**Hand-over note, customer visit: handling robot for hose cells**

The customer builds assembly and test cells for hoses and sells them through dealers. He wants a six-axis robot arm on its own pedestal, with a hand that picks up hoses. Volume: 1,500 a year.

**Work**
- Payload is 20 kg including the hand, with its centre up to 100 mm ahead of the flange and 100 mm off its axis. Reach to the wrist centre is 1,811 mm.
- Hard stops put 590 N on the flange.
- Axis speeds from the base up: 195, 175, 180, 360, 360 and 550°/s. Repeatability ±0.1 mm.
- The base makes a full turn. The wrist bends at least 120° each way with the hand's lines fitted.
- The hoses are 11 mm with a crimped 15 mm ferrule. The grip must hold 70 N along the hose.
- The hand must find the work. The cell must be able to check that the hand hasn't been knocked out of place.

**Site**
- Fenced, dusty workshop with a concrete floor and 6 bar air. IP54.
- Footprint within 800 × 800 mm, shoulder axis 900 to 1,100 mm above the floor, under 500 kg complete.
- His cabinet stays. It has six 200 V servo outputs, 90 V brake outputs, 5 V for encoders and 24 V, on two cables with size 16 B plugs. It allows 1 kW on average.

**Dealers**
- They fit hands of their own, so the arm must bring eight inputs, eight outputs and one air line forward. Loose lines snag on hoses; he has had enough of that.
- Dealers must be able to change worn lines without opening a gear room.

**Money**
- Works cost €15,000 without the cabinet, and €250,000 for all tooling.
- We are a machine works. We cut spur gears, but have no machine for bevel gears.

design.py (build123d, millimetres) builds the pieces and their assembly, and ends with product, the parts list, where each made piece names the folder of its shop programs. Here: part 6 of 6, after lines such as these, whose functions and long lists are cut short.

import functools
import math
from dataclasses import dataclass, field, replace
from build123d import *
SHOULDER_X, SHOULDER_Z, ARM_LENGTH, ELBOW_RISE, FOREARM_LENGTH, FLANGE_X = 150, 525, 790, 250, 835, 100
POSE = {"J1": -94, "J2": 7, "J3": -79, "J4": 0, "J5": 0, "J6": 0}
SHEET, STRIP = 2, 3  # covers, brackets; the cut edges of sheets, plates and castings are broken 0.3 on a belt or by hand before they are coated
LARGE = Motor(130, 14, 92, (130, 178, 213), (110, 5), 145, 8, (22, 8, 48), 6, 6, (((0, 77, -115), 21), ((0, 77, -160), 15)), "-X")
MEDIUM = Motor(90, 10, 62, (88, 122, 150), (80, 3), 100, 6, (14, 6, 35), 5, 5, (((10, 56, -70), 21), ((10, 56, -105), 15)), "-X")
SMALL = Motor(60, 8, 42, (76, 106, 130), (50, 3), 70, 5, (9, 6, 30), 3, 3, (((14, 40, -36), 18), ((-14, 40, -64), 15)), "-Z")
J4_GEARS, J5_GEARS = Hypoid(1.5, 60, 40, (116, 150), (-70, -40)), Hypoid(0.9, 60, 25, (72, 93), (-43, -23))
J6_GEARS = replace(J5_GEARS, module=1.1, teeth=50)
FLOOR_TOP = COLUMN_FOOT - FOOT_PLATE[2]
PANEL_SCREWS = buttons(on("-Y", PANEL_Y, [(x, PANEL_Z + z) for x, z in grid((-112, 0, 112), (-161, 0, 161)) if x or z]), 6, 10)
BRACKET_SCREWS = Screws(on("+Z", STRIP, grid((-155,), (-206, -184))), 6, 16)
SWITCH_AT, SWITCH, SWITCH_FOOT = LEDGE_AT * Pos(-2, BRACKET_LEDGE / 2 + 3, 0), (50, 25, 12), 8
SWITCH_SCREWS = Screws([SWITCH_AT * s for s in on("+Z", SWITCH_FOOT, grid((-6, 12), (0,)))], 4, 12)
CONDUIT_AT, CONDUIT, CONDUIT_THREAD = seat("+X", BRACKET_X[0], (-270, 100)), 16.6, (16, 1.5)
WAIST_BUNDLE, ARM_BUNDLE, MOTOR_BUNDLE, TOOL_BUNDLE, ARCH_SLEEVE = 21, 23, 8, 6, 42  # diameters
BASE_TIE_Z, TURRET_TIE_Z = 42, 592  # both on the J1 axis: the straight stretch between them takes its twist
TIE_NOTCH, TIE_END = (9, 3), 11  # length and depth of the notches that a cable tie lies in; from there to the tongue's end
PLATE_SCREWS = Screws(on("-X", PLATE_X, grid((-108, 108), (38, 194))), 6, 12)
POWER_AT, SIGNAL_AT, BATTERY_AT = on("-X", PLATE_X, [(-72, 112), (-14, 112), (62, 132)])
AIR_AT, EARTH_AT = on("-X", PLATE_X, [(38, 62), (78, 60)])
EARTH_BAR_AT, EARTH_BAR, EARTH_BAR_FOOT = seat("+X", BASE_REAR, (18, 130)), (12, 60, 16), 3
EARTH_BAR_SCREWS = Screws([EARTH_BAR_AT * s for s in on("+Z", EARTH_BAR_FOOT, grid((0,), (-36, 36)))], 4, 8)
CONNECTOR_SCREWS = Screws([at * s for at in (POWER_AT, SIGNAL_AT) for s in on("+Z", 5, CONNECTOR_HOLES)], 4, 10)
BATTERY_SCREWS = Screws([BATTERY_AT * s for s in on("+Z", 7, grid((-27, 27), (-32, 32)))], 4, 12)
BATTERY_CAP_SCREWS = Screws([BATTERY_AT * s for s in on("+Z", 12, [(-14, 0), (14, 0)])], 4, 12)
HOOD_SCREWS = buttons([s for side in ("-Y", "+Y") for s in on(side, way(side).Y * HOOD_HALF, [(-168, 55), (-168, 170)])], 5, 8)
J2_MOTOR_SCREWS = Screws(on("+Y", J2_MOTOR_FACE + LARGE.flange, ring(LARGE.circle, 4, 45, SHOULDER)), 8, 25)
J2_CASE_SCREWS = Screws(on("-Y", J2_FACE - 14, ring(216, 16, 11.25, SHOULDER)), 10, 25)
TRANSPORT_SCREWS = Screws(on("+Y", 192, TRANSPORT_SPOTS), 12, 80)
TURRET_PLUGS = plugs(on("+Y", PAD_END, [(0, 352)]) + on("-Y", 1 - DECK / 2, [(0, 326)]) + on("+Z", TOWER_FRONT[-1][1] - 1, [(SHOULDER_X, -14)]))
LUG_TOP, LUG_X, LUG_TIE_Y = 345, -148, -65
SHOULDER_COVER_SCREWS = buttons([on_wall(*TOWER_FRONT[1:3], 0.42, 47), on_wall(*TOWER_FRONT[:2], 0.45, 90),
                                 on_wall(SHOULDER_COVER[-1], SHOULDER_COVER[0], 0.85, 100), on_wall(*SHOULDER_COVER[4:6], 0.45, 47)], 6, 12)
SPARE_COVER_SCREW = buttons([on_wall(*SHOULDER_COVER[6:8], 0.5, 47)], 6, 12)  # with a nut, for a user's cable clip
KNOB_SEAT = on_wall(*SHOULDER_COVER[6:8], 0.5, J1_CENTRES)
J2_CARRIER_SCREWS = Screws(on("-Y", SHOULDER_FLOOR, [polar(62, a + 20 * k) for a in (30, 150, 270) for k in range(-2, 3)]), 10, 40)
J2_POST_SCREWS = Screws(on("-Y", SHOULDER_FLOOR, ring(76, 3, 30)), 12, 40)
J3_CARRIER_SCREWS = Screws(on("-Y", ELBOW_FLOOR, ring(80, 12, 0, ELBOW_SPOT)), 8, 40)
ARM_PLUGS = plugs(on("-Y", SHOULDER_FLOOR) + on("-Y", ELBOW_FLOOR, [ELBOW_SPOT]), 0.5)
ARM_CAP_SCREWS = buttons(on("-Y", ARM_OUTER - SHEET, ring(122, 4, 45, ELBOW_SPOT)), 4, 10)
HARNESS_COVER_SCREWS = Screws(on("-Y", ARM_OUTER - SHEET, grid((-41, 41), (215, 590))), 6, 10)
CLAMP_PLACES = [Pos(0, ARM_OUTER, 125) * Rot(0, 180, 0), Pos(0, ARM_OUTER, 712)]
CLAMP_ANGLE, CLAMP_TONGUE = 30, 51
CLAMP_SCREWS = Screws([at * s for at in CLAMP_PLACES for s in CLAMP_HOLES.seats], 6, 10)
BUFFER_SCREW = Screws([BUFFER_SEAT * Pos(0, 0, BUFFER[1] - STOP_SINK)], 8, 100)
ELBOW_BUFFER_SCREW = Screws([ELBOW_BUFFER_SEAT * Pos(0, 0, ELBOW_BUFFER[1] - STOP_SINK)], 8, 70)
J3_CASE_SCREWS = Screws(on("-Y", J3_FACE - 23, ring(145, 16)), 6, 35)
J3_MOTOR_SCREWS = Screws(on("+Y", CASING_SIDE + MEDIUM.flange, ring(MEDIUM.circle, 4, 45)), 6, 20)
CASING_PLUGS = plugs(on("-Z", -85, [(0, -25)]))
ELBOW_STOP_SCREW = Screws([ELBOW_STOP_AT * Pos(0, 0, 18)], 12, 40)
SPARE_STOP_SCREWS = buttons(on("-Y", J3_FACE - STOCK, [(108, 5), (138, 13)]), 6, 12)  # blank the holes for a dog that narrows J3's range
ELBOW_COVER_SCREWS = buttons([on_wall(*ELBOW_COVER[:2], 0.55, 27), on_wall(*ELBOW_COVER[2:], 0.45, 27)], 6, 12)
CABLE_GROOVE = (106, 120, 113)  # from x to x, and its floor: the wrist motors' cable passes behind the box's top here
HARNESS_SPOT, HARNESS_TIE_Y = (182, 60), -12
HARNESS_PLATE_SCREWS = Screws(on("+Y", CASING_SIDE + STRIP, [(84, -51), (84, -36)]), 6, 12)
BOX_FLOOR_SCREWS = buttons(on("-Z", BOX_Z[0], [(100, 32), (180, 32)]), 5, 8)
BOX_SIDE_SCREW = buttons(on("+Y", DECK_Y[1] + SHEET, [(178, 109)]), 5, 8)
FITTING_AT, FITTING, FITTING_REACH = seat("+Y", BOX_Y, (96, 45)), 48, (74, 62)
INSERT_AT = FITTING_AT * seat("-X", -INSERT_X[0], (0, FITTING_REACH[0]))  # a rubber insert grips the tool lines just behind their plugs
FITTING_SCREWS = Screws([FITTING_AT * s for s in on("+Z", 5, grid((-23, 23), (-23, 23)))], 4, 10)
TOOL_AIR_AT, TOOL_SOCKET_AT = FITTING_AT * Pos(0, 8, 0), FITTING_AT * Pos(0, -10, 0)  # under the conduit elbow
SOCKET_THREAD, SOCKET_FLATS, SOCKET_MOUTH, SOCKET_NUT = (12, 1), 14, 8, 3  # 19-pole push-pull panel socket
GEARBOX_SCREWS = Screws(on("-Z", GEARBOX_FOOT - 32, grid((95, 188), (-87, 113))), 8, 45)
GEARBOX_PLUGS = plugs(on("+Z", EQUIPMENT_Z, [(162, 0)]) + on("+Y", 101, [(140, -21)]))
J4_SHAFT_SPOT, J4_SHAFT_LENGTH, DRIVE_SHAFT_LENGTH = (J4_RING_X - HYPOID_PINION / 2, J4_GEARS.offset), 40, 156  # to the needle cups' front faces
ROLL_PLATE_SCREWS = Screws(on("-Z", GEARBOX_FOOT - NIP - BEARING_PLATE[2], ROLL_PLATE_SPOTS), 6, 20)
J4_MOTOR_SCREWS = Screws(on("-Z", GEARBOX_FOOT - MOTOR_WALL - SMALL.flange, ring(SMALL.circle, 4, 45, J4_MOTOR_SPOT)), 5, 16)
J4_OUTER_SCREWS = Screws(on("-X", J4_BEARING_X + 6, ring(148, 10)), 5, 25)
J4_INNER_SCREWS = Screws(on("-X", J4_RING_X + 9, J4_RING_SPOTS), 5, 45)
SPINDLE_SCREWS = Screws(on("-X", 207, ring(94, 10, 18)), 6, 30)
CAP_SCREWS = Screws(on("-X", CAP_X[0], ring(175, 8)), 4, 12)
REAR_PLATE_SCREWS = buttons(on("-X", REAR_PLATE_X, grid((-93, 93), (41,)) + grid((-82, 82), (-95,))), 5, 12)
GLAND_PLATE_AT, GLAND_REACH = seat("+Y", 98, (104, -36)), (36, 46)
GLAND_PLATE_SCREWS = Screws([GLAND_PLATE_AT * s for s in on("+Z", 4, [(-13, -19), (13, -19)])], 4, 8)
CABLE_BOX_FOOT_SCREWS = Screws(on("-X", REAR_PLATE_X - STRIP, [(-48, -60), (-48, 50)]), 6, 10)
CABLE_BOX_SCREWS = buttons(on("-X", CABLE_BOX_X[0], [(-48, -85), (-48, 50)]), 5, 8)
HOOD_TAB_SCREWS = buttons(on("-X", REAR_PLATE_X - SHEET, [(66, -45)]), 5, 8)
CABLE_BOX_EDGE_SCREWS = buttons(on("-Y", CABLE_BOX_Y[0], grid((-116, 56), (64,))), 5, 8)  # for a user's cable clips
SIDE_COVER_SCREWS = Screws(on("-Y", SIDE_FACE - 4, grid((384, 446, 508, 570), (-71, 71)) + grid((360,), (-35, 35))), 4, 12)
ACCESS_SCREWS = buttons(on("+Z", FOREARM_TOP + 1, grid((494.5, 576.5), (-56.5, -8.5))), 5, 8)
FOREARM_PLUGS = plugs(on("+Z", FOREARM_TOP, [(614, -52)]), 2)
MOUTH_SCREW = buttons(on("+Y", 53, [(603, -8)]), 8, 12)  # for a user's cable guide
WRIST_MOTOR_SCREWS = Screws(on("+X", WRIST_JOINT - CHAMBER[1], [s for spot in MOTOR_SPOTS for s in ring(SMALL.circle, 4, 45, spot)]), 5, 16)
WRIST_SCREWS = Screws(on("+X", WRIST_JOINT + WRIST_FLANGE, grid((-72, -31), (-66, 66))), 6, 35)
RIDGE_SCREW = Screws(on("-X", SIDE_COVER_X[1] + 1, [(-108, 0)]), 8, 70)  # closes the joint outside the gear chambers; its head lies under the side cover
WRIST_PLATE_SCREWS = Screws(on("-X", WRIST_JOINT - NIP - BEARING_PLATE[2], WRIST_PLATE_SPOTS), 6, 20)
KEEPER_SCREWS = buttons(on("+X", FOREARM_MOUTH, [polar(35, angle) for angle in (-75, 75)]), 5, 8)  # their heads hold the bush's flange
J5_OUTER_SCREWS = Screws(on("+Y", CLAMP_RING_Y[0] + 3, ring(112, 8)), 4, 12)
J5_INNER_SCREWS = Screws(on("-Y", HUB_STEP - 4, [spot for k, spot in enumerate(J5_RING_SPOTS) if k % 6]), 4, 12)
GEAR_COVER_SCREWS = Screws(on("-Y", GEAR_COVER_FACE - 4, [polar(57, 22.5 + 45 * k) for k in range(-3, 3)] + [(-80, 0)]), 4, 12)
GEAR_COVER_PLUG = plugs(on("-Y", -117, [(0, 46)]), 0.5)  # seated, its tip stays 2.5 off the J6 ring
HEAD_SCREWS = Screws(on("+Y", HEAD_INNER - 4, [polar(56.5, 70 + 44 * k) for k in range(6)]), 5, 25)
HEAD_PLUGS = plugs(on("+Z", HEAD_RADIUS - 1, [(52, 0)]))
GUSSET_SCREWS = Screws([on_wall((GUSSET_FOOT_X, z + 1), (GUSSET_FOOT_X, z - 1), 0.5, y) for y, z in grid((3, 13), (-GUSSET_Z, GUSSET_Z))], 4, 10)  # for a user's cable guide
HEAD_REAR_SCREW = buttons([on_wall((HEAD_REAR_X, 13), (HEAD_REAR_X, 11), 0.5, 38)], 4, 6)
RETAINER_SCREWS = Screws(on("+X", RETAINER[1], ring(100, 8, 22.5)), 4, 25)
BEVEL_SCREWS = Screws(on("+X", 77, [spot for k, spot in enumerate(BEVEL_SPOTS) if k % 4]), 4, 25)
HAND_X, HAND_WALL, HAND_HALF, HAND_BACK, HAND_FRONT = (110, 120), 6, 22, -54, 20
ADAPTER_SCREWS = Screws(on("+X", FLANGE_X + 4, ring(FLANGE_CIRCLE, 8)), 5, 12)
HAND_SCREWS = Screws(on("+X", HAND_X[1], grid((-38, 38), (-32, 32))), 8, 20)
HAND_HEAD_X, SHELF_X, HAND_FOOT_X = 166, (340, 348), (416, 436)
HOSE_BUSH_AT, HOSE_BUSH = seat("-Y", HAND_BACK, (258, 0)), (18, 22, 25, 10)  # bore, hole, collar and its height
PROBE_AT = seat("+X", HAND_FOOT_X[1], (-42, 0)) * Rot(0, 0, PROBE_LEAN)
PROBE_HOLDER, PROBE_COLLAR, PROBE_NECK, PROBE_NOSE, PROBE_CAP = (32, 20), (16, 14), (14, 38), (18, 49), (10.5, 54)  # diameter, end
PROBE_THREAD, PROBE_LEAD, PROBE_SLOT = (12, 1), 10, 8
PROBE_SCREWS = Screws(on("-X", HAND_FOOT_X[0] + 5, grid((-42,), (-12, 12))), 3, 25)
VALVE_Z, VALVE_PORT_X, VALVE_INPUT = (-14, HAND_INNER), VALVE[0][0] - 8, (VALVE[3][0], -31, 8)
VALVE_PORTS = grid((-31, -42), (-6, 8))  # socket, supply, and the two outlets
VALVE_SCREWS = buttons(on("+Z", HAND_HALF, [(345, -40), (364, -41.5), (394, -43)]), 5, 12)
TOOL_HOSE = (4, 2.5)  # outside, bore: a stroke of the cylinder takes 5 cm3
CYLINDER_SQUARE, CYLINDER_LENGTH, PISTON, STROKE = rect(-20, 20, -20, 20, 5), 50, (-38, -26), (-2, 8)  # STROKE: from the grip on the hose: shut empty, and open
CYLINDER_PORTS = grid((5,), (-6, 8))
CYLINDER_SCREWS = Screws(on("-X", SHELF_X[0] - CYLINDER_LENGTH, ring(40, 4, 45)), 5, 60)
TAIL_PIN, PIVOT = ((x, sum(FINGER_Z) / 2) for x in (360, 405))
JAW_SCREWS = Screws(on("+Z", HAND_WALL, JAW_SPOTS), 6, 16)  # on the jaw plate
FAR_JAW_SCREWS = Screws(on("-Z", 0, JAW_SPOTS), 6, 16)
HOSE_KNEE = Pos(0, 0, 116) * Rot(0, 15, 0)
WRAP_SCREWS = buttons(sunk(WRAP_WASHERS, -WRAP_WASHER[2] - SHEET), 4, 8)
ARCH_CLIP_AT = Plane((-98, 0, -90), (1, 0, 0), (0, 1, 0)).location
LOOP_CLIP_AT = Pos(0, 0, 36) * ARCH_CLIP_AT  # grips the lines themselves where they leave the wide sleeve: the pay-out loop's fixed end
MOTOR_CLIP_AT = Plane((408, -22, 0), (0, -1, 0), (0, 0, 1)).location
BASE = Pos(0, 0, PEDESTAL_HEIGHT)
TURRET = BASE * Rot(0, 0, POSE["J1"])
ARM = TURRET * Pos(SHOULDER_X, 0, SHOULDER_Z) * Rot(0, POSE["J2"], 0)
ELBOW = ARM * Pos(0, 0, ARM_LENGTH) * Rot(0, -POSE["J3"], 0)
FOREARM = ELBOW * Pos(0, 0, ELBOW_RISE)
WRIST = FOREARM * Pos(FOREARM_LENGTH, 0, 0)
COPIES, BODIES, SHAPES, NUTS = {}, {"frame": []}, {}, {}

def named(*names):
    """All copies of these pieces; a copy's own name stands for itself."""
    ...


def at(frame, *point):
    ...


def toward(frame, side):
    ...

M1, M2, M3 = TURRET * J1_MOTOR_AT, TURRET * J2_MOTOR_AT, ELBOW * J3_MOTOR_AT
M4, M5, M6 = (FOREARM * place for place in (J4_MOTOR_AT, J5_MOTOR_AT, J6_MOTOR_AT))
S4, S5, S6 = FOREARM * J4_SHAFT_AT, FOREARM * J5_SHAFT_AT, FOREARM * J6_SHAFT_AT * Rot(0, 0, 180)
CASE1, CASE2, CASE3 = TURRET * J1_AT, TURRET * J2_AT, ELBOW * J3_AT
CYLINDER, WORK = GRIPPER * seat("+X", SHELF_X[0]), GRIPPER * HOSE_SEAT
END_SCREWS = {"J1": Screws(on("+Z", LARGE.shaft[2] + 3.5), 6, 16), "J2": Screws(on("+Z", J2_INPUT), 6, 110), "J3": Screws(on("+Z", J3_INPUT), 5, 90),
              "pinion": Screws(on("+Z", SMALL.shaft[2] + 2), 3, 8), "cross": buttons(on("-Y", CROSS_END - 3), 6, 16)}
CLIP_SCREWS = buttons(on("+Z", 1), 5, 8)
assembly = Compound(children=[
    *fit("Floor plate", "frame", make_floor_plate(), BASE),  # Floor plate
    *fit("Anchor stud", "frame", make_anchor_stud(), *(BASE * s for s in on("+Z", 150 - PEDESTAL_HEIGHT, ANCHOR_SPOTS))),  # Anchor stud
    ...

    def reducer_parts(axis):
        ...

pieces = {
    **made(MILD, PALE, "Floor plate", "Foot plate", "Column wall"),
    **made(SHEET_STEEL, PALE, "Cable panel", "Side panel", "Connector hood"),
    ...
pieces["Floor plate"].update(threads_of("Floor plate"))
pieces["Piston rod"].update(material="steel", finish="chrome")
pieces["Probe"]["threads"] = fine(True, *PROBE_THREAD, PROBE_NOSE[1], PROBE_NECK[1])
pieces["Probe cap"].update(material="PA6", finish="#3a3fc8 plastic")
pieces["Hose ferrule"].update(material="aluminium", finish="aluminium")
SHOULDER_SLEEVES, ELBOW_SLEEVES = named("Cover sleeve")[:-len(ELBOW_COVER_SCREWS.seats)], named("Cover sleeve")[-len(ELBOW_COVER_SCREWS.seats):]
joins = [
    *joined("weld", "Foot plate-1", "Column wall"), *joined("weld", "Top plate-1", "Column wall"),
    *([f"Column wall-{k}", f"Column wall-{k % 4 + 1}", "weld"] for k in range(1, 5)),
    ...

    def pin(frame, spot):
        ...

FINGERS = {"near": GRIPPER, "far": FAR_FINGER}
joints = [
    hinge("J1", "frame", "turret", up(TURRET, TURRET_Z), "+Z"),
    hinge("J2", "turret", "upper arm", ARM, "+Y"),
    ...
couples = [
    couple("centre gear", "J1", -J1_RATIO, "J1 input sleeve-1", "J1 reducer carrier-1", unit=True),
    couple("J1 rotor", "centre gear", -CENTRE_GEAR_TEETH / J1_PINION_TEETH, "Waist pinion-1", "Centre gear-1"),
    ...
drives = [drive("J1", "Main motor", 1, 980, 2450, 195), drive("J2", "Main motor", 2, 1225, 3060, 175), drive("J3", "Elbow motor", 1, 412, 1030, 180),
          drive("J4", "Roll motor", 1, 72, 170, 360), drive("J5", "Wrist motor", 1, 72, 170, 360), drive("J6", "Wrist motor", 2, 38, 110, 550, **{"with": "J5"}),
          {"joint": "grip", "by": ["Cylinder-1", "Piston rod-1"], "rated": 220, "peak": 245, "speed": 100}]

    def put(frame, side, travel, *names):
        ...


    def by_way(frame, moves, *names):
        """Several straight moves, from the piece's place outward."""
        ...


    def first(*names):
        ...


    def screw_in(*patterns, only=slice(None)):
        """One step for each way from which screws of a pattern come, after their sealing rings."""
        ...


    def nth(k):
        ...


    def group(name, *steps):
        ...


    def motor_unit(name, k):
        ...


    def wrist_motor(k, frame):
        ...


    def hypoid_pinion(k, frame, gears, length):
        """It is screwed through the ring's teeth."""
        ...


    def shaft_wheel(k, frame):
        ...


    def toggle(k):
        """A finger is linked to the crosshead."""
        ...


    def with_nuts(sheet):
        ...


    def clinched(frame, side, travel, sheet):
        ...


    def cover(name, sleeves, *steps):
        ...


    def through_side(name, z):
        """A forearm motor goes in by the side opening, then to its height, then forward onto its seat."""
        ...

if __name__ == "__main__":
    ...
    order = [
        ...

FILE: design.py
        put(CASE2, "+Z", 80, "@J2 reducer"), *screw_in(J2_CASE_SCREWS),
        group("J2 motor", motor_unit("Main motor", 2), put(M2, "+Z", 60, "Main motor O-ring-2"), put(M2, "+Z", 50, "J2 input gear"), *screw_in(END_SCREWS["J2"])),
        put(M2, "-Z", 250, "@J2 motor"), *screw_in(J2_MOTOR_SCREWS, TURRET_PLUGS, TRANSPORT_SCREWS), put(TURRET, "+Z", 30, "Eyebolt", "Rear eyebolt"),
        put(ARM, "-Y", 40, "Upper arm"), *screw_in(J2_CARRIER_SCREWS, J2_POST_SCREWS),
        put(ARM, "+Y", 30, "Buffer", "Elbow buffer"), put(ARM, "+Y", 95, "Buffer pin", "Elbow buffer pin"), *screw_in(BUFFER_SCREW, ELBOW_BUFFER_SCREW),
        group("forearm", first("Forearm"), put(FOREARM, "-X", 20, "Spindle"), *screw_in(SPINDLE_SCREWS), put(FOREARM, "+X", 40, "Cable bush-1", "Motor seal washer"),
              put(FOREARM, "-X", 25, "Cable bush-3"), *screw_in(KEEPER_SCREWS),
              wrist_motor(2, M5), through_side("@J5 motor", -3), *screw_in(WRIST_MOTOR_SCREWS, only=slice(4)),
              wrist_motor(3, M6), through_side("@J6 motor", 3), *screw_in(WRIST_MOTOR_SCREWS, only=slice(4, 8)),
              group("wrist", first("Wrist housing"), put(WRIST, "+Y", 60, "J5 bearing outer ring", "J5 bearing inner ring"), put(WRIST, "+Y", 40, "Clamp ring"),
                    *screw_in(J5_OUTER_SCREWS), put(WRIST, "+Y", 40, "J5 seal"),
                    group("hub", first("Wrist hub"), put(WRIST, "-Y", 20, "Short dowel-1", "Short dowel-2"), put(WRIST, "+Y", 10, "Head dowel"),
                          put(WRIST, "+Y", 20, "Bearing 32905 inner ring-1", "Bearing 32905 outer ring-1"), put(WRIST, "+Y", 10, "Cross bevel shim"), put(WRIST, "+Y", 70, "Cross bevel"),
                          put(WRIST, "-Y", 50, "Bearing spacer"), put(WRIST, "-Y", 40, "Bearing 32905 inner ring-2", "Bearing 32905 outer ring-2")),
                    put(WRIST, "+Y", 90, "@hub"), put(WRIST, "-Y", 50, "J5 ring shim"), put(WRIST, "-Y", 50, "J5 hypoid ring"), *screw_in(J5_INNER_SCREWS),
                    *hypoid_pinion(2, S5, J5_GEARS, DRIVE_SHAFT_LENGTH), *hypoid_pinion(3, S6, J6_GEARS, DRIVE_SHAFT_LENGTH),
                    put(WRIST, "-X", 35, "Wrist bearing plate"), *screw_in(WRIST_PLATE_SCREWS), *shaft_wheel(2, S5), *shaft_wheel(3, S6),
                    put(WRIST, "-Y", 45, "J6 ring shim"), put(WRIST, "-Y", 45, "J6 hypoid ring"), put(WRIST, "-Y", 20, "End washer-2"), *screw_in(END_SCREWS["cross"]),
                    put(WRIST, "-Y", 30, "Gear cover"), *screw_in(GEAR_COVER_SCREWS, GEAR_COVER_PLUG)),
              put(FOREARM, "+X", 20, "Housing dowel-3", "Housing dowel-4"), put(FOREARM, "+X", 40, "@wrist"), *screw_in(RIDGE_SCREW, FOREARM_PLUGS, MOUTH_SCREW),
              *(by_way(FOREARM, (("+X", 42), (side, 60)), *WRIST_SCREWS.copies[k::2]) for k, side in enumerate(("-Z", "+Z"))),
              group("head", first("Wrist head"), put(WRIST, "+X", 70, "Cable bush-2"), put(WRIST, "+X", 50, "J6 rear seal"),
                    group("flange", first("Flange"), put(WRIST, "-X", 45, "J6 bearing outer ring", "J6 bearing inner ring"), put(WRIST, "-X", 40, "Bevel dowel"),
                          put(WRIST, "-X", 35, "Flange bevel shim"), put(WRIST, "-X", 35, "Flange bevel"),
                          put(WRIST, "+X", 30, "Flange seal washer"), *screw_in(BEVEL_SCREWS), put(WRIST, "+X", 15, "Flange dowel")),
                    put(WRIST, "+X", 50, "@flange"), put(WRIST, "+X", 45, "Bearing retainer"), *screw_in(RETAINER_SCREWS, HEAD_PLUGS), put(WRIST, "+X", 30, "J6 front seal")),
              put(WRIST, "+Y", 40, "@head"), *screw_in(HEAD_SCREWS, GUSSET_SCREWS, HEAD_REAR_SCREW)),
        group("elbow", first("Elbow casing"),
              group("gearbox", first("Gearbox"), put(FOREARM, "-X", 120, "J4 bearing outer ring", "J4 bearing inner ring"), *screw_in(J4_OUTER_SCREWS),
                    put(FOREARM, "+X", 20, "J4 front seal"), put(FOREARM, "+X", 120, "@forearm"),
                    put(FOREARM, "-X", 100, "J4 ring shim"), put(FOREARM, "-X", 100, "J4 hypoid ring"), *screw_in(J4_INNER_SCREWS),
                    *hypoid_pinion(1, S4, J4_GEARS, J4_SHAFT_LENGTH), put(S4, "-Z", 35, "Roll bearing plate"), *screw_in(ROLL_PLATE_SCREWS), *shaft_wheel(1, S4),
                    put(FOREARM, "-X", 60, "Gearbox cap"), *screw_in(CAP_SCREWS, GEARBOX_PLUGS),
                    put(FOREARM, "-X", 60, "J4 rear seal"), put(FOREARM, "+Y", 20, "Sight glass"), put(FOREARM, "-Z", 20, "Housing dowel-1", "Housing dowel-2")),
              wrist_motor(1, M4), put(M4, "-Z", 230, "@J4 motor"), *screw_in(J4_MOTOR_SCREWS), put(ELBOW, "+Z", 40, "@gearbox"), *screw_in(GEARBOX_SCREWS),
              group("J3 reducer", first(*reducer_parts("J3")), put(CASE3, "-Z", 40, "J3 case O-ring"), put(CASE3, "+Z", 20, "J3 carrier O-ring")),
              put(CASE3, "+Z", 80, "@J3 reducer"), *screw_in(J3_CASE_SCREWS),
              group("J3 motor", motor_unit("Elbow motor", 1), put(M3, "+Z", 50, "Elbow motor O-ring"), put(M3, "+Z", 40, "J3 input gear"), *screw_in(END_SCREWS["J3"])),
              put(M3, "-Z", 160, "@J3 motor"), *screw_in(J3_MOTOR_SCREWS, CASING_PLUGS, SPARE_STOP_SCREWS), put(ELBOW, "-Y", 50, "Elbow stop"), put(ELBOW, "-Y", 80, *ELBOW_STOP_SCREW.copies)),
        put(ARM, "+Y", 12, "@elbow"), *screw_in(J3_CARRIER_SCREWS, ARM_PLUGS), put(ARM, "-Y", 20, "Arm cap", "Harness clamp"), *screw_in(ARM_CAP_SCREWS, CLAMP_SCREWS),
        *clinched(ELBOW, "+X", 150, "Harness plate"), *screw_in(HARNESS_PLATE_SCREWS),
        *clinched(FOREARM, "-X", 20, "Gearbox plate"), *screw_in(REAR_PLATE_SCREWS), *clinched(FOREARM, "+Z", 230, "Cable box plate"), *screw_in(CABLE_BOX_FOOT_SCREWS, CABLE_BOX_EDGE_SCREWS),
        put(FOREARM, "+Y", 20, "Long spacer"), put(FOREARM, "+Y", 20, "Sleeve clip", "Loop clip"), *screw_in(CLIP_SCREWS, only=slice(2)),
        put(FOREARM, "+Y", 20, "Angled gland"), *screw_in(GLAND_PLATE_SCREWS),
        group("motor clip", first("Forearm spacer"), put(FOREARM * MOTOR_CLIP_AT, "+Z", 20, "Motor cable clip"), *screw_in(CLIP_SCREWS, only=nth(3))),
        by_way(FOREARM, (("+Z", 10), ("-Y", 120)), "@motor clip"),
        put(WRIST, "+X", 20, "Hand adapter"), *screw_in(ADAPTER_SCREWS),
        group("hand", first("Hand web"), put(WRIST, "-Z", 20, "Hand cheek-1"), put(WRIST, "+Z", 20, "Hand cheek-2"), put(WRIST, "+Y", 20, "Hand front"), put(WRIST, "-X", 20, "Hand plate"),
              put(WRIST, "+X", 20, "Hand foot"), put(WRIST, "-Y", 20, "Hand shelf"), put(WRIST, "-Y", 60, "Gripper side-2"), put(WRIST, "-Y", 20, "Gripper side-1"),
              group("probe", first("Probe holder"), put(WRIST, "-X", 60, "Probe", "Probe cap"), put(WRIST, "+X", 20, "Probe nose")),
              put(WRIST, "+X", 20, "@probe"), by_way(WRIST, [("-X", PROBE_SCREWS.length + 8), ("+Y", 80)], "Cap screw M3x25"), put(WRIST, "+Y", 50, "Valve"), *screw_in(VALVE_SCREWS),
              put(WRIST, "-X", 20, "Cable insert-2", "Short dowel-3", "Short dowel-4"), put(WRIST, "-Y", 15, "Hose bush"),
              group("toggle", first("Crosshead"), *toggle(1), *toggle(2)), put(WRIST, "+X", 100, "@toggle"), put(WRIST, "-Y", 70, "Pivot bolt"),
              *(by_way(WRIST, (("+Y", 11), (side, 20)), f"Pivot nut-{k}") for k, side in enumerate(("+Z", "-Z"), 1)),
              put(WRIST, "-X", 45, "Cylinder", "Piston rod"), *screw_in(CYLINDER_SCREWS),
              put(WRIST, "+Z", 20, "Jaw plate-1"), put(WRIST, "-Z", 20, "Jaw plate-2"), put(WRIST, "-Y", 40, "Jaw"), *screw_in(JAW_SCREWS, FAR_JAW_SCREWS)),
        put(WRIST, "+X", 20, "@hand"), *screw_in(HAND_SCREWS),
        group("connector plate", *with_nuts("Connector plate"), put(BASE, "-X", 130, "Power connector", "Signal connector", "Battery case", "Air union-1", "Earth stud"),
              put(BASE, "+X", 20, "Union nut-1", "Earth nut", "Earth bar"), *screw_in(CONNECTOR_SCREWS, BATTERY_SCREWS, EARTH_BAR_SCREWS)),
        put(BASE, "-X", 140, "@connector plate"), *screw_in(PLATE_SCREWS),
        put(BASE, "-X", 140, "Cell-2", "Cell-4"), put(BASE, "-X", 80, "Cell-1", "Cell-3"), put(BASE, "-X", 20, "Battery cap"), *screw_in(BATTERY_CAP_SCREWS),
        {"put": named("Wrist sleeve"), "in_place": "opened"}, {"put": named("Sleeve tie", "Boot tie"), "in_place": "tied"},
        put(FOREARM, "-Y", 20, "Side cover"), *screw_in(SIDE_COVER_SCREWS), put(FOREARM, "+Z", 20, "Access plate"), *screw_in(ACCESS_SCREWS),
        cover("Elbow cover", ELBOW_SLEEVES), put(ELBOW, "+Y", 170, "@elbow cover"), *screw_in(ELBOW_COVER_SCREWS),
        group("motor box", *with_nuts("Motor box"), put(ELBOW, "+Y", 20, "Reducing union-1", "Tool socket"), put(ELBOW, "-Y", 20, "Union nut-2", "Socket nut")),
        put(ELBOW, "+Y", 160, "@motor box"), *screw_in(BOX_FLOOR_SCREWS, BOX_SIDE_SCREW), put(ELBOW, "+Y", 20, "Conduit elbow"),
        *(by_way(ELBOW, (("+Y", 12), (side, 60)), *FITTING_SCREWS.copies[k::2]) for k, side in enumerate(("+Z", "-Z"))),
        put(ELBOW * INSERT_AT, "+Z", 40, "Cable insert-1"),

        put(FOREARM, "+Y", 130, "Cable box hood"), *screw_in(CABLE_BOX_SCREWS, HOOD_TAB_SCREWS), put(ARM, "-Y", 50, "Harness cover"), *screw_in(HARNESS_COVER_SCREWS),
        cover("Shoulder cover", SHOULDER_SLEEVES, *screw_in(SPARE_COVER_SCREW), put(COPIES["Cover nut-1"], "+Z", 12, "Cover nut")),
        put(TURRET, "+Y", 240, "@shoulder cover"), *screw_in(SHOULDER_COVER_SCREWS), put(TURRET * KNOB_SEAT, "+Z", 20, "Cover plug"),
        put(BASE, "-X", 60, "Connector hood"), *screw_in(HOOD_SCREWS),
        group("switch bracket", first("Switch bracket"), put(BASE, "+Z", 70, "Bracket rib"), put(BASE * SWITCH_AT, "+Z", 20, "Limit switch"), *screw_in(SWITCH_SCREWS),
              put(BASE, "+X", 15, "Conduit gland"), put(BASE, "-X", 15, "Gland nut")),
        put(BASE, "+Z", 20, "@switch bracket"), *screw_in(BRACKET_SCREWS),
        *(put(COPIES[copy], "-Y", 20, copy) for copy in named("Cable panel")), *(put(COPIES[copy], "+Z", 20, copy) for copy in named("Grommet")),
        *(put(COPIES[copy], "-Y", 20, copy) for copy in named("Side panel")), *screw_in(PANEL_SCREWS),
        put(WRIST, "-Y", 90, "Hand wrap"), put(WRIST, "-Y", 10, "Wrap washer"), put(WRIST, "-Y", 10, "Wrap clamp"), *screw_in(WRAP_SCREWS), {"put": named("Wrap tie"), "in_place": "tied"},
        group("work", first("Work hose", "Hose ferrule"), put(WORK * HOSE_KNEE, "+Z", 90, "Hose stop")), put(WORK, "+Z", 40, "@work"),
    ]

    # ------------------------------------------------------------ wiring
    # The cabinet holds the breaker, the fuses, the six servo amplifiers, the brake outputs and the stop circuit that cuts them; its two cables plug into the base.
    # Power connector: each motor 200 V three-phase (J1, J2 11 A; J3 4.6 A; J4 to J6 2.7 A without end) and its brake, 90 V DC 0.4 A.
    # Its PE contact makes first and breaks last, and feeds the earth bar: one way each for the frame's stud and the six motors.
    # Every plug in a motor's feed is a 630 V servo plug with five pins and a leading PE. Each round plug closes on one jacket, or on glue-lined shrink tube.
    # Signal connector: each encoder 5 V 0.15 A with a screened data pair; the hand's valve and sensors 24 V 0.3 A.
    # The tool socket has the supply, eight inputs, eight outputs and the hand-broken line; this hand takes its first eight pins.
    # The four cells in the base keep the encoders' turn counts, 6 V, through two splices. Air for the hand is 6 bar. The hand comes up to the limit switch, a 24 V input, to check its place; its own probe finds the work.
    # Switch and probe have three-pole M8 plugs to IEC 61076-2-104: 24 V on pin 1, 0 V on pin 3, the signal on pin 4.
    # J1 twists the 550 mm between its two ties by 335 degrees a metre. The motor feeds and the tool's signals cross there as fine single cores, and get their jackets on the turret.
    # J4 and J6 twist the tool lines, and J5 bends them on some 25 mm: the wires are fine single cores too, and the hose is a 4 mm one.
    # The stretches that J4 twists are wear parts: the wrist motors' harness unplugs in the motor box, and the tool's under the conduit elbow.
    def end(copy, by, frame, point, side, **words):
        return {"on": copy, "by": by, "at": at(frame, *point), "out": toward(frame, side), **words}

    def hold(frame, point, side, **how):
        return {**how, "at": at(frame, *point), "along": toward(frame, side)}

    def led(frame, *points):
        return [at(frame, *point) for point in points]

    def arm_tie(k):
        tongue = ARM * CLAMP_PLACES[k - 1] * Rot(CLAMP_ANGLE, 0, 0)
        return hold(tongue, (0, -STRIP - ARM_BUNDLE / 2, CLAMP_TONGUE - TIE_END), "+Z" if k > 1 else "-Z", tie=f"Harness clamp-{k}")

    def splice(x):
        return hold(BASE, (x, 10, 175), "-Y", by="splice")

    def jacket(body, frame, point, side):
        """Here single cores go on as a cable."""
        return hold(frame, point, side, by="strip", body=body)

    def inline(by, x, z, side, **words):
        return {"by": by, "body": "elbow", "at": at(ELBOW, HARNESS_SPOT[0] + x, 86, HARNESS_SPOT[1] + z), "out": toward(ELBOW, side), "row": toward(ELBOW, "+X"), **words}

    def hose(start, finish, size=TOOL_HOSE):
        return {"kind": "PU hose {}x{}".format(*size), "d": size[0], "from": start, "to": finish}

    def cable(kind, d, start, finish, cores, first_pin=0):
        return {"kind": kind, "d": d, "from": start, "to": finish, "cores": [[net, str(first_pin + k), pin, colour, load] for k, (net, pin, colour, load) in enumerate(cores, 1)]}

    def shrunk(*via):
        return {"via": list(via), "cover": "shrink"}

    # Where a housing is fitted in place, its contacts are crimped and tested beforehand, and clicked in after threading.
    PARTINGS = {"J5 power": ("M12 power 6", -10, -10), "J6 power": ("M12 power 6", 10, -10), "J5 encoder": ("M12 8", -9, 9), "J6 encoder": ("M12 8", 9, 9)}
    HAND_NETS = {"+24V": "brown", "0V hand": "blue", "RO1": "white", "RO2": "green", "RI1": "yellow", "RI2": "grey", "RI3": "pink", "hand broken": "red"}
    USER_NETS = {"RO3": "black", "RO4": "violet", "RO5": "grey-pink", "RO6": "red-blue", "RO7": "white-green", "RO8": "brown-green",
                 "RI4": "white-yellow", "RI5": "yellow-brown", "RI6": "white-grey", "RI7": "grey-brown", "RI8": "white-pink"}
    TOOL_CORES = [(net, str(k), colour, 0.3) for k, (net, colour) in enumerate({**HAND_NETS, **USER_NETS}.items(), 1)]
    TOOL_PINS = {"signal": 40, "arm jackets": 24}  # the tool's cores follow these pins
    BACKUP = [("+6V", "5", "pink", 0.001), ("0V cells", "6", "grey", 0.001)]
    ends = {
        "power": end("Connector plate-1", "heavy-duty 40", BASE * POWER_AT, (0, 0, -14), "-Z", drawn="Power connector-1", amps=16, fitted_in_place=True),
        "signal": end("Connector plate-1", "heavy-duty 72", BASE * SIGNAL_AT, (0, 0, -14), "-Z", drawn="Signal connector-1", amps=10, fitted_in_place=True),
        "air": end("Air union-1", "fitting", BASE * AIR_AT, (0, 0, -12), "-Z"),
        "earth": end("Earth stud-1", "ring M6", BASE * EARTH_AT, (0, 0, -STRIP), "-X", row=toward(BASE, "+X")),
        "earth bar": end("Earth bar-1", "ferrule", BASE * EARTH_BAR_AT, (0, 0, EARTH_BAR[2]), "+Z", row=toward(BASE, "+Z"), pitch=6),
        "cells": end("Battery case-1", "lead", BASE * BATTERY_AT, (-19.5, -18, -25), "-X"),
        "+6V": splice(-100), "0V cells": splice(-90),
        "encoder jackets": jacket("frame", BASE, (-70, -12, 90), (1, 0, -3)),
        "J1 jacket": jacket("turret", TURRET, (-45, 30, 610), (-3, 0, -1)), "J2 jacket": jacket("turret", TURRET, (5, 45, 615), "+Y"),
        "arm jackets": jacket("turret", TURRET, (-45, 6, 630), "-X"),
        **{f"{line} parting": inline(*pair, "-Y", mates=f"Wrist.{line} parting", keyed=f"insert turned for {line[:2]}") for line, pair in PARTINGS.items()},
        "tool air": end("Reducing union-1", "fitting", ELBOW * TOOL_AIR_AT, (0, 0, -12), "-Z"),
        "tool socket": end("Motor box-1", "push-pull 19", ELBOW * TOOL_SOCKET_AT, (0, 0, -12), "-Z", drawn="Tool socket-1"),
    }
    wrist_ends = {f"{line} parting": inline(*pair, "+Y", mates=f"Arm.{line} parting", keyed=f"insert turned for {line[:2]}", fitted_in_place=True) for line, pair in PARTINGS.items()}
    cables = [hose("air", "tool air", (6, 4)), cable("19x0.14 torsion robot cable", 6.9, "arm jackets", "tool socket", TOOL_CORES, TOOL_PINS["arm jackets"])]
    wrist_cables, wrist_wires = [], []
    wires = [["PE", "earth bar.1", "earth.1", "2.5 mm2 green-yellow"], ["PE", "power.PE", "earth bar.2", "2.5 mm2 green-yellow"],
             *([net, f"cells.{k}", f"{net}.1", f"AWG22 {colour}", 0.01] for k, (net, _, colour, _) in enumerate(BACKUP, 1)),
             *([net, *(f"{name}.{before + int(pin)}" for name, before in TOOL_PINS.items()), f"0.14 mm2 PTFE flex {colour}", load] for net, pin, colour, load in TOOL_CORES)]
    AXES = [("Main motor", 1, LARGE, M1), ("Main motor", 2, LARGE, M2), ("Elbow motor", 1, MEDIUM, M3),
            ("Roll motor", 1, SMALL, M4), ("Wrist motor", 1, SMALL, M5), ("Wrist motor", 2, SMALL, M6)]
    FEEDS = {LARGE: ("M17 6", 2.5, 10.4, 11), MEDIUM: ("M17 6", 0.75, 7.2, 4.6), SMALL: ("M12 power 6", 0.5, 6.7, 2.7)}  # plug, mm2, diameter, amps
    for n, (name, copy, unit, frame) in enumerate(AXES):
        axis, (plug, section, d, amps), in_forearm = f"J{n + 1}", FEEDS[unit], name == "Wrist motor"
        for use, by, (mouth, _) in zip(("power", "encoder"), (plug, "M12 8"), unit.sockets):
            host = "stator" if -mouth[2] < unit.lengths[0] else "brake"
            (wrist_ends if in_forearm else ends)[f"{axis} {use}"] = end(f"{name} {host}-{copy}", by, frame, mouth, unit.out, keyed=f"insert turned for {axis}")
        power = [(f"{axis} U", "1", "brown", amps), (f"{axis} V", "2", "black", amps), (f"{axis} W", "3", "grey", amps), ("PE", "PE", "green-yellow", 0)]
        brake = [(f"{axis} brake+", "4", "red", 0.4), (f"{axis} brake-", "5", "blue", 0.4)]
        supply = [(f"{axis} +5V", "1", "red", 0.15), (f"{axis} 0V", "2", "black", 0.15)]
        data = [(f"{axis} data+", "3", "green", 0.02), (f"{axis} data-", "4", "yellow", 0.02)]
        (start, shift), parting, pins = (f"{axis} jacket", 0) if unit is LARGE else ("arm jackets", 6 * (n - 2)), " parting" * in_forearm, iter(range(6 * n + 1, 6 * n + 6))
        cables += [cable(f"4x{section} + 2x0.5 torsion robot cable", d, start, f"{axis} power{parting}",
                         power + [(net, pin, f"{colour} 0.5 mm2", load) for net, pin, colour, load in brake], shift),
                   cable("3x2x0.14 screened torsion robot cable", 4.5, "encoder jackets", f"{axis} encoder{parting}", supply + data + BACKUP, 6 * n)]
        for k, (net, _, colour, load) in enumerate(power + brake, 1):
            source = f"earth bar.{n + 3}" if net == "PE" else f"power.{next(pins)}"
            wires.append([net, source, f"{start}.{shift + k}", f"{section if k <= len(power) else 0.5} mm2 PTFE flex 600 V {colour}", load])
        for k, (net, _, colour, load) in enumerate(supply + data + BACKUP, 1):
            wires.append([net, f"{net}.1" if net in ends else f"signal.{4 * n + k}", f"encoder jackets.{6 * n + k}", f"0.14 mm2 PTFE flex {colour}", load])
        if in_forearm:  # fine single wires and a thin pair, loose in a sleeve, bear J4's twist
            for use, size, cores in (("power", "0.5 mm2 PTFE flex 600 V", power + brake), ("encoder", "AWG26 PTFE flex", supply + BACKUP)):
                wrist_wires += [[net, f"{axis} {use} parting.{pin}", f"{axis} {use}.{pin}", f"{size} {colour}", load] for net, pin, colour, load in cores]
            wrist_cables.append(cable("2x0.14 screened thin-wall PTFE robot cable", 2.7, f"{axis} encoder parting", f"{axis} encoder", data, len(supply)))

    harnesses = [
        {"name": "Arm", "after": "Angled gland-1", "ends": ends, "cables": cables, "wires": wires,
         "holds": {"base": hold(BASE, (0, 0, BASE_TIE_Z), "+Z", tie="Base stay-1"), "backup": hold(BASE, (-100, -30, 165), "-Y"),
                   "turret": hold(TURRET, (0, 0, TURRET_TIE_Z), "+Z", by="Waist boot-1"),
                   "lug": hold(TURRET, (LUG_X, LUG_TIE_Y, LUG_TOP + STRIP + ARM_BUNDLE / 2), "-Y", tie="Tie plate-1"),
                   "shoulder": arm_tie(1), "elbow": arm_tie(2),
                   "box": hold(ELBOW, (HARNESS_SPOT[0], HARNESS_TIE_Y, HARNESS_SPOT[1]), "+Y", tie="Harness plate-1"),
                   "feeds": hold(BASE, (-85, -62, 95), (1, 0, -2))},
         "runs": [["power", 58, "feeds"], ["earth bar", 110, "feeds"], ["earth bar", 110, "earth"],
                  {"via": ["feeds", 175, *led(BASE, (-30, -25, 14)), "base"], "cover": "ties"},
                  ["signal", 77, "encoder jackets"], {"via": ["encoder jackets", 150, *led(BASE, (-32, 0, 12)), "base"], "cover": "ties"},
                  ["air", 190, *led(BASE, (-30, 20, 16)), "base"], ["cells", 85, "backup"], ["backup", 43, "+6V"], ["backup", 45, "0V cells"], ["backup", 90, "encoder jackets"],
                  {"via": ["base", TURRET_TIE_Z - BASE_TIE_Z + 3, "turret"], "cover": "braid"},
                  ["turret", 70, "J1 jacket", 205, *led(TURRET, (-112, 24, 545)), "J1 power"],
                  ["turret", 205, *led(TURRET, (-35, 22, 622), (-78, 24, 572)), "J1 encoder"],
                  ["turret", 60, "J2 jacket", 170, *led(TURRET, (20, 120, 610)), "J2 power"],
                  ["turret", 305, *led(TURRET, (-10, 30, 625), (20, 165, 612)), "J2 encoder"],
                  {"via": ["turret", 68, "arm jackets", 375, *led(TURRET, (-105, 13, 610), (-152, 5, 460)), "lug"], "cover": "grey sleeve"},
                  {"via": ["lug", 650, *led(TURRET, (-90, -265, 365), (70, -300, 440)), "shoulder"], "cover": "grey sleeve"},
                  {"via": ["shoulder", 647, *led(ARM, (0, -240, 390)), "elbow"], "cover": "grey sleeve"},
                  {"via": ["elbow", 690, *led(ELBOW, (10, -315, 10), (45, -380, 35), (140, -380, 60), (205, -280, 70)), "box"], "cover": "grey sleeve 48"},
                  ["box", 348, *led(ELBOW, (182, 70, 25), (160, 128, 40), (130, 122, 82), (80, 112, 72)), "J3 power"],
                  ["box", 350, *led(ELBOW, (186, 70, 23), (160, 135, 36), (130, 132, 82), (80, 120, 72)), "J3 encoder"],
                  ["box", 220, *led(ELBOW, (188, 70, 10), (170, 100, -25)), "J4 power"],
                  ["box", 258, *led(ELBOW, (188, 50, 15), (180, 100, -35), (140, 108, -52)), "J4 encoder"],
                  *(["box", 61, f"{line} parting"] for line in PARTINGS),
                  ["box", 350, *led(ELBOW, (180, 45, 0), (130, 55, -50), (85, 70, -10), (88, 105, 35)), "tool air"],
                  ["box", 370, *led(ELBOW, (180, 35, 0), (130, 40, -50), (84, 55, 0), (88, 100, 52)), "tool socket"]]},
        {"name": "Wrist", "after": "@motor clip", "ends": wrist_ends, "cables": wrist_cables, "wires": wrist_wires,
         "holds": {"gland": hold(FOREARM * GLAND_PLATE_AT, (0, GLAND_REACH[1] - 4, GLAND_REACH[0]), "-Y", by="Angled gland-1"),
                   "fork": hold(ELBOW, (sum(CABLE_GROOVE[:2]) / 2, CABLE_GROOVE[2] + 7, 86), "+Z"),
                   "forearm": hold(FOREARM * MOTOR_CLIP_AT, (0, 0, 0), "+Y", by="Motor cable clip-1"), "motors": hold(FOREARM * MOTOR_CLIP_AT, (0, 24, 0), "+Y")},
         "runs": [*(shrunk(f"{line} parting", length, "fork") for line, length in zip(PARTINGS, (95, 115, 90, 114))), {"via": ["fork", 90, "gland"], "cover": "sleeve"},
                  {"via": ["gland", 470, *led(FOREARM, (100, 50, -20), (150, 8, -14), (260, -14, -10)), "forearm", 24, "motors"], "cover": "sleeve"},
                  *(shrunk("motors", length, line) for line, length in zip(PARTINGS, (90, 100, 90, 64)))]},
        {"name": "Tool", "after": "@motor box", "cables": [hose("air", "supply")],
         "wires": [[net, f"plug.{pin}", f"valve.{pin}", f"AWG26 PTFE flex {colour}", load] for net, pin, colour, load in TOOL_CORES if net in HAND_NETS],
         "ends": {"air": end("Reducing union-1", "fitting", ELBOW * TOOL_AIR_AT, (0, 0, 12), "+Z"), "plug": end("Tool socket-1", "push-pull 19", ELBOW * TOOL_SOCKET_AT, (0, 0, SOCKET_MOUTH), "+Z"),
                  "valve": end("Valve-1", "M8 8", WRIST, (VALVE_PORT_X, *VALVE_PORTS[0]), "-X", fitted_in_place=True),
                  "supply": end("Valve-1", "fitting", WRIST, (VALVE_PORT_X, *VALVE_PORTS[1]), "-X")},
         "holds": {"insert": hold(ELBOW * INSERT_AT, (0, 0, 6), "+Z", by="Cable insert-1"),
                   "outlet": hold(ELBOW * FITTING_AT, (8 - FITTING_REACH[1], 0, FITTING_REACH[0]), "-X", by="Conduit elbow-1"),
                   "arch": hold(FOREARM * ARCH_CLIP_AT, (0, 0, 0), "-Y", by="Sleeve clip-1"),
                   "loop": hold(FOREARM * LOOP_CLIP_AT, (0, 0, 0), "-Y", by="Loop clip-1"),
                   "hand": hold(WRIST, (HAND_X[1] - 6, 0, 0), "+X", by="Cable insert-2"),
                   "head": hold(WRIST, (HAND_X[1] + 14, 0, 0), "+X"), "cuff": hold(WRIST, (204, -21, 0), "+X"), "fork": hold(WRIST, (258, -26, 0), "+X")},
         "runs": [["air", 82, "insert"], shrunk("plug", 56, "insert"), {"via": ["insert", 18, "outlet"], "cover": "braid"},
                  {"via": ["outlet", 440, *led(ELBOW, (-40, 218, 42), (-100, 165, 42), (-118, 80, 60)), "arch"], "cover": "grey sleeve 41"},
                  # The loop in the box behind the roll axis pays out what the wrist's bend takes.
                  {"via": ["arch", 36, "loop", 1420, *led(FOREARM, (-106, -5, -5), (-80, -25, 52), (0, -35, 50), (36, -30, -20), (0, -5, -82), (-48, 25, -55), (-15, 20, 0),
                                                         (120, 4, 10), (400, 14, 0), (600, 0, 0), (FOREARM_LENGTH, 0, 0)), "hand", 20, "head"], "cover": "braid"},
                  {"via": ["head", 76, *led(WRIST, (HAND_HEAD_X, -3, 0)), "cuff"], "cover": "grey sleeve 28"}, {"via": ["cuff", 55, "fork"], "cover": "braid"},
                  shrunk("fork", 30, "valve"), {"via": ["fork", 60, "supply"], "cover": "sleeve"}]},
        *({"name": f"Hand hose {k}", "after": "@hand",
           "ends": {"valve": end("Valve-1", "fitting", WRIST, (VALVE_PORT_X, *port), "-X"), "cylinder": end("Cylinder-1", "fitting", CYLINDER, (*inlet, -CYLINDER_LENGTH - 14), "-Z")},
           "runs": [{"via": ["valve", 118, *led(WRIST, (275, -35, port[1]), (HOSE_BUSH_AT.position.X, HAND_BACK, port[1] / 2)), "cylinder"], "cover": "grey sleeve"}],
           "cables": [hose("valve", "cylinder")]} for k, (port, inlet) in enumerate(zip(VALVE_PORTS[2:], CYLINDER_PORTS), 1)),
        {"name": "Probe", "after": "@hand",
         "ends": {"probe": end("Probe-1", "mould", WRIST * PROBE_AT, (PROBE_COLLAR[0] / 2, 0, PROBE_LEAD), "+X"), "valve": end("Valve-1", "M8 3", WRIST, VALVE_INPUT, "+X", fitted_in_place=True)},
         "runs": [{"via": ["probe", 78, *led(WRIST, (HAND_FOOT_X[1] - 6, -19, 15)), "valve"], "cover": "grey sleeve"}],
         "cables": [cable("3x0.14 sensor cable", 4, "probe", "valve", [("+24V", "1", "brown", 0.02), ("RI1", "4", "black", 0.01), ("0V hand", "3", "blue", 0.02)])]},
        {"name": "Limit switch", "after": "Grommet-2",
         "ends": {"switch": end("Limit switch-1", "M8 3", BASE * SWITCH_AT, (-SWITCH[0] / 2, 0, SWITCH[2] / 2), "-X", exit=toward(BASE, "+Y"), fitted_in_place=True),
                  "cabinet": {"by": "open", "at": at(BASE, -330, 0, FLOOR_TOP + 10), "out": toward(BASE, "+X")}},
         "holds": {"gland": hold(BASE * CONDUIT_AT, (0, 0, 9), "+Z", by="Conduit gland-1"),
                   **{name: hold(COPIES[copy], (0, 0, -1), side, by=copy) for name, copy, side in (("in", "Grommet-1", "-Z"), ("out", "Grommet-2", "+Z"))}},
         "runs": [{"via": ["switch", 112, *led(BASE, (-200, -278, 50), (-212, -270, 80)), "gland"], "cover": "sleeve"},
                  {"via": ["gland", 570, *led(BASE, (-73, -275, 105), (21, -300, 23), (25, -260, -137)), "in", 290, "out", 280, "cabinet"], "cover": "conduit 12"}],
         "cables": [cable("3x0.34 sensor cable", 5, "cabinet", "switch", [("+24V check", "1", "brown", 0.02), ("check input", "4", "black", 0.01), ("0V check", "3", "blue", 0.02)])]},
    ]

    product = {
        "name": "Six-axis hollow-wrist handling robot, 20 kg, 1811 mm",
        "yearly": 1500,
        "pieces": pieces, "bodies": BODIES, "joins": joins, "joints": joints, "couples": couples, "drives": drives,
        "stops": [{"joint": "grip", "at": end, "between": ["Piston rod-1", "Cylinder-1"]} for end in STROKE],
        "loops": [{"between": [f"{side} link", f"{side} finger"], "at": at(pin(frame, TAIL_PIN)), "axis": toward(frame, "+Y")} for side, frame in FINGERS.items()],
        "slings": [["Wrist sleeve-1", "forearm", "head"]],
        "tools": [{"on": "Flange-1", "at": at(WRIST, FLANGE_X, 0, 0), "payload_kg": 20}],
        "harnesses": harnesses, "order": order,
        "stands": False, "mounted": named("Floor plate", "Anchor stud"),
        "show": [{"move": {"J2": 22, "J3": 34, "J5": -12}, "seconds": 1.2},
                 {"move": {"J1": 95, "J2": 35, "J3": 70, "J4": 60, "J5": -55, "J6": 120}, "seconds": 1.8},
                 {"move": {"grip": STROKE[1]}, "seconds": 0.3}, {"move": {"work": 60}, "seconds": 0.3},
                 {"move": {"work": 0}, "seconds": 0.3}, {"move": {"grip": 0}, "seconds": 0.3},
                 {"move": {"J1": 40, "J2": -5, "J3": 60, "J4": -45, "J5": 40, "J6": -120}, "seconds": 1.4},
                 {"move": {name: 0 for name in POSE}, "seconds": 1.4}],
        # It works behind a fence. Motors, plugs and gear rooms are sealed each by itself; the hoods over them are not.
        "spec": {"grams": 443000, "ip": 54, "watts": 1000, "loads": [{"on": "Flange-1", "newtons": 590, "way": [0, 0, -1], "at": at(WRIST, FLANGE_X, 0, 0)}],
                 "flows": [{"of": "air", "bar": 6, "in": at(BASE * AIR_AT, 0, 0, 12), "out": at(WRIST, VALVE_PORT_X + 6, *VALVE_PORTS[1]), "bore": TOOL_HOSE[1]}]},
    }
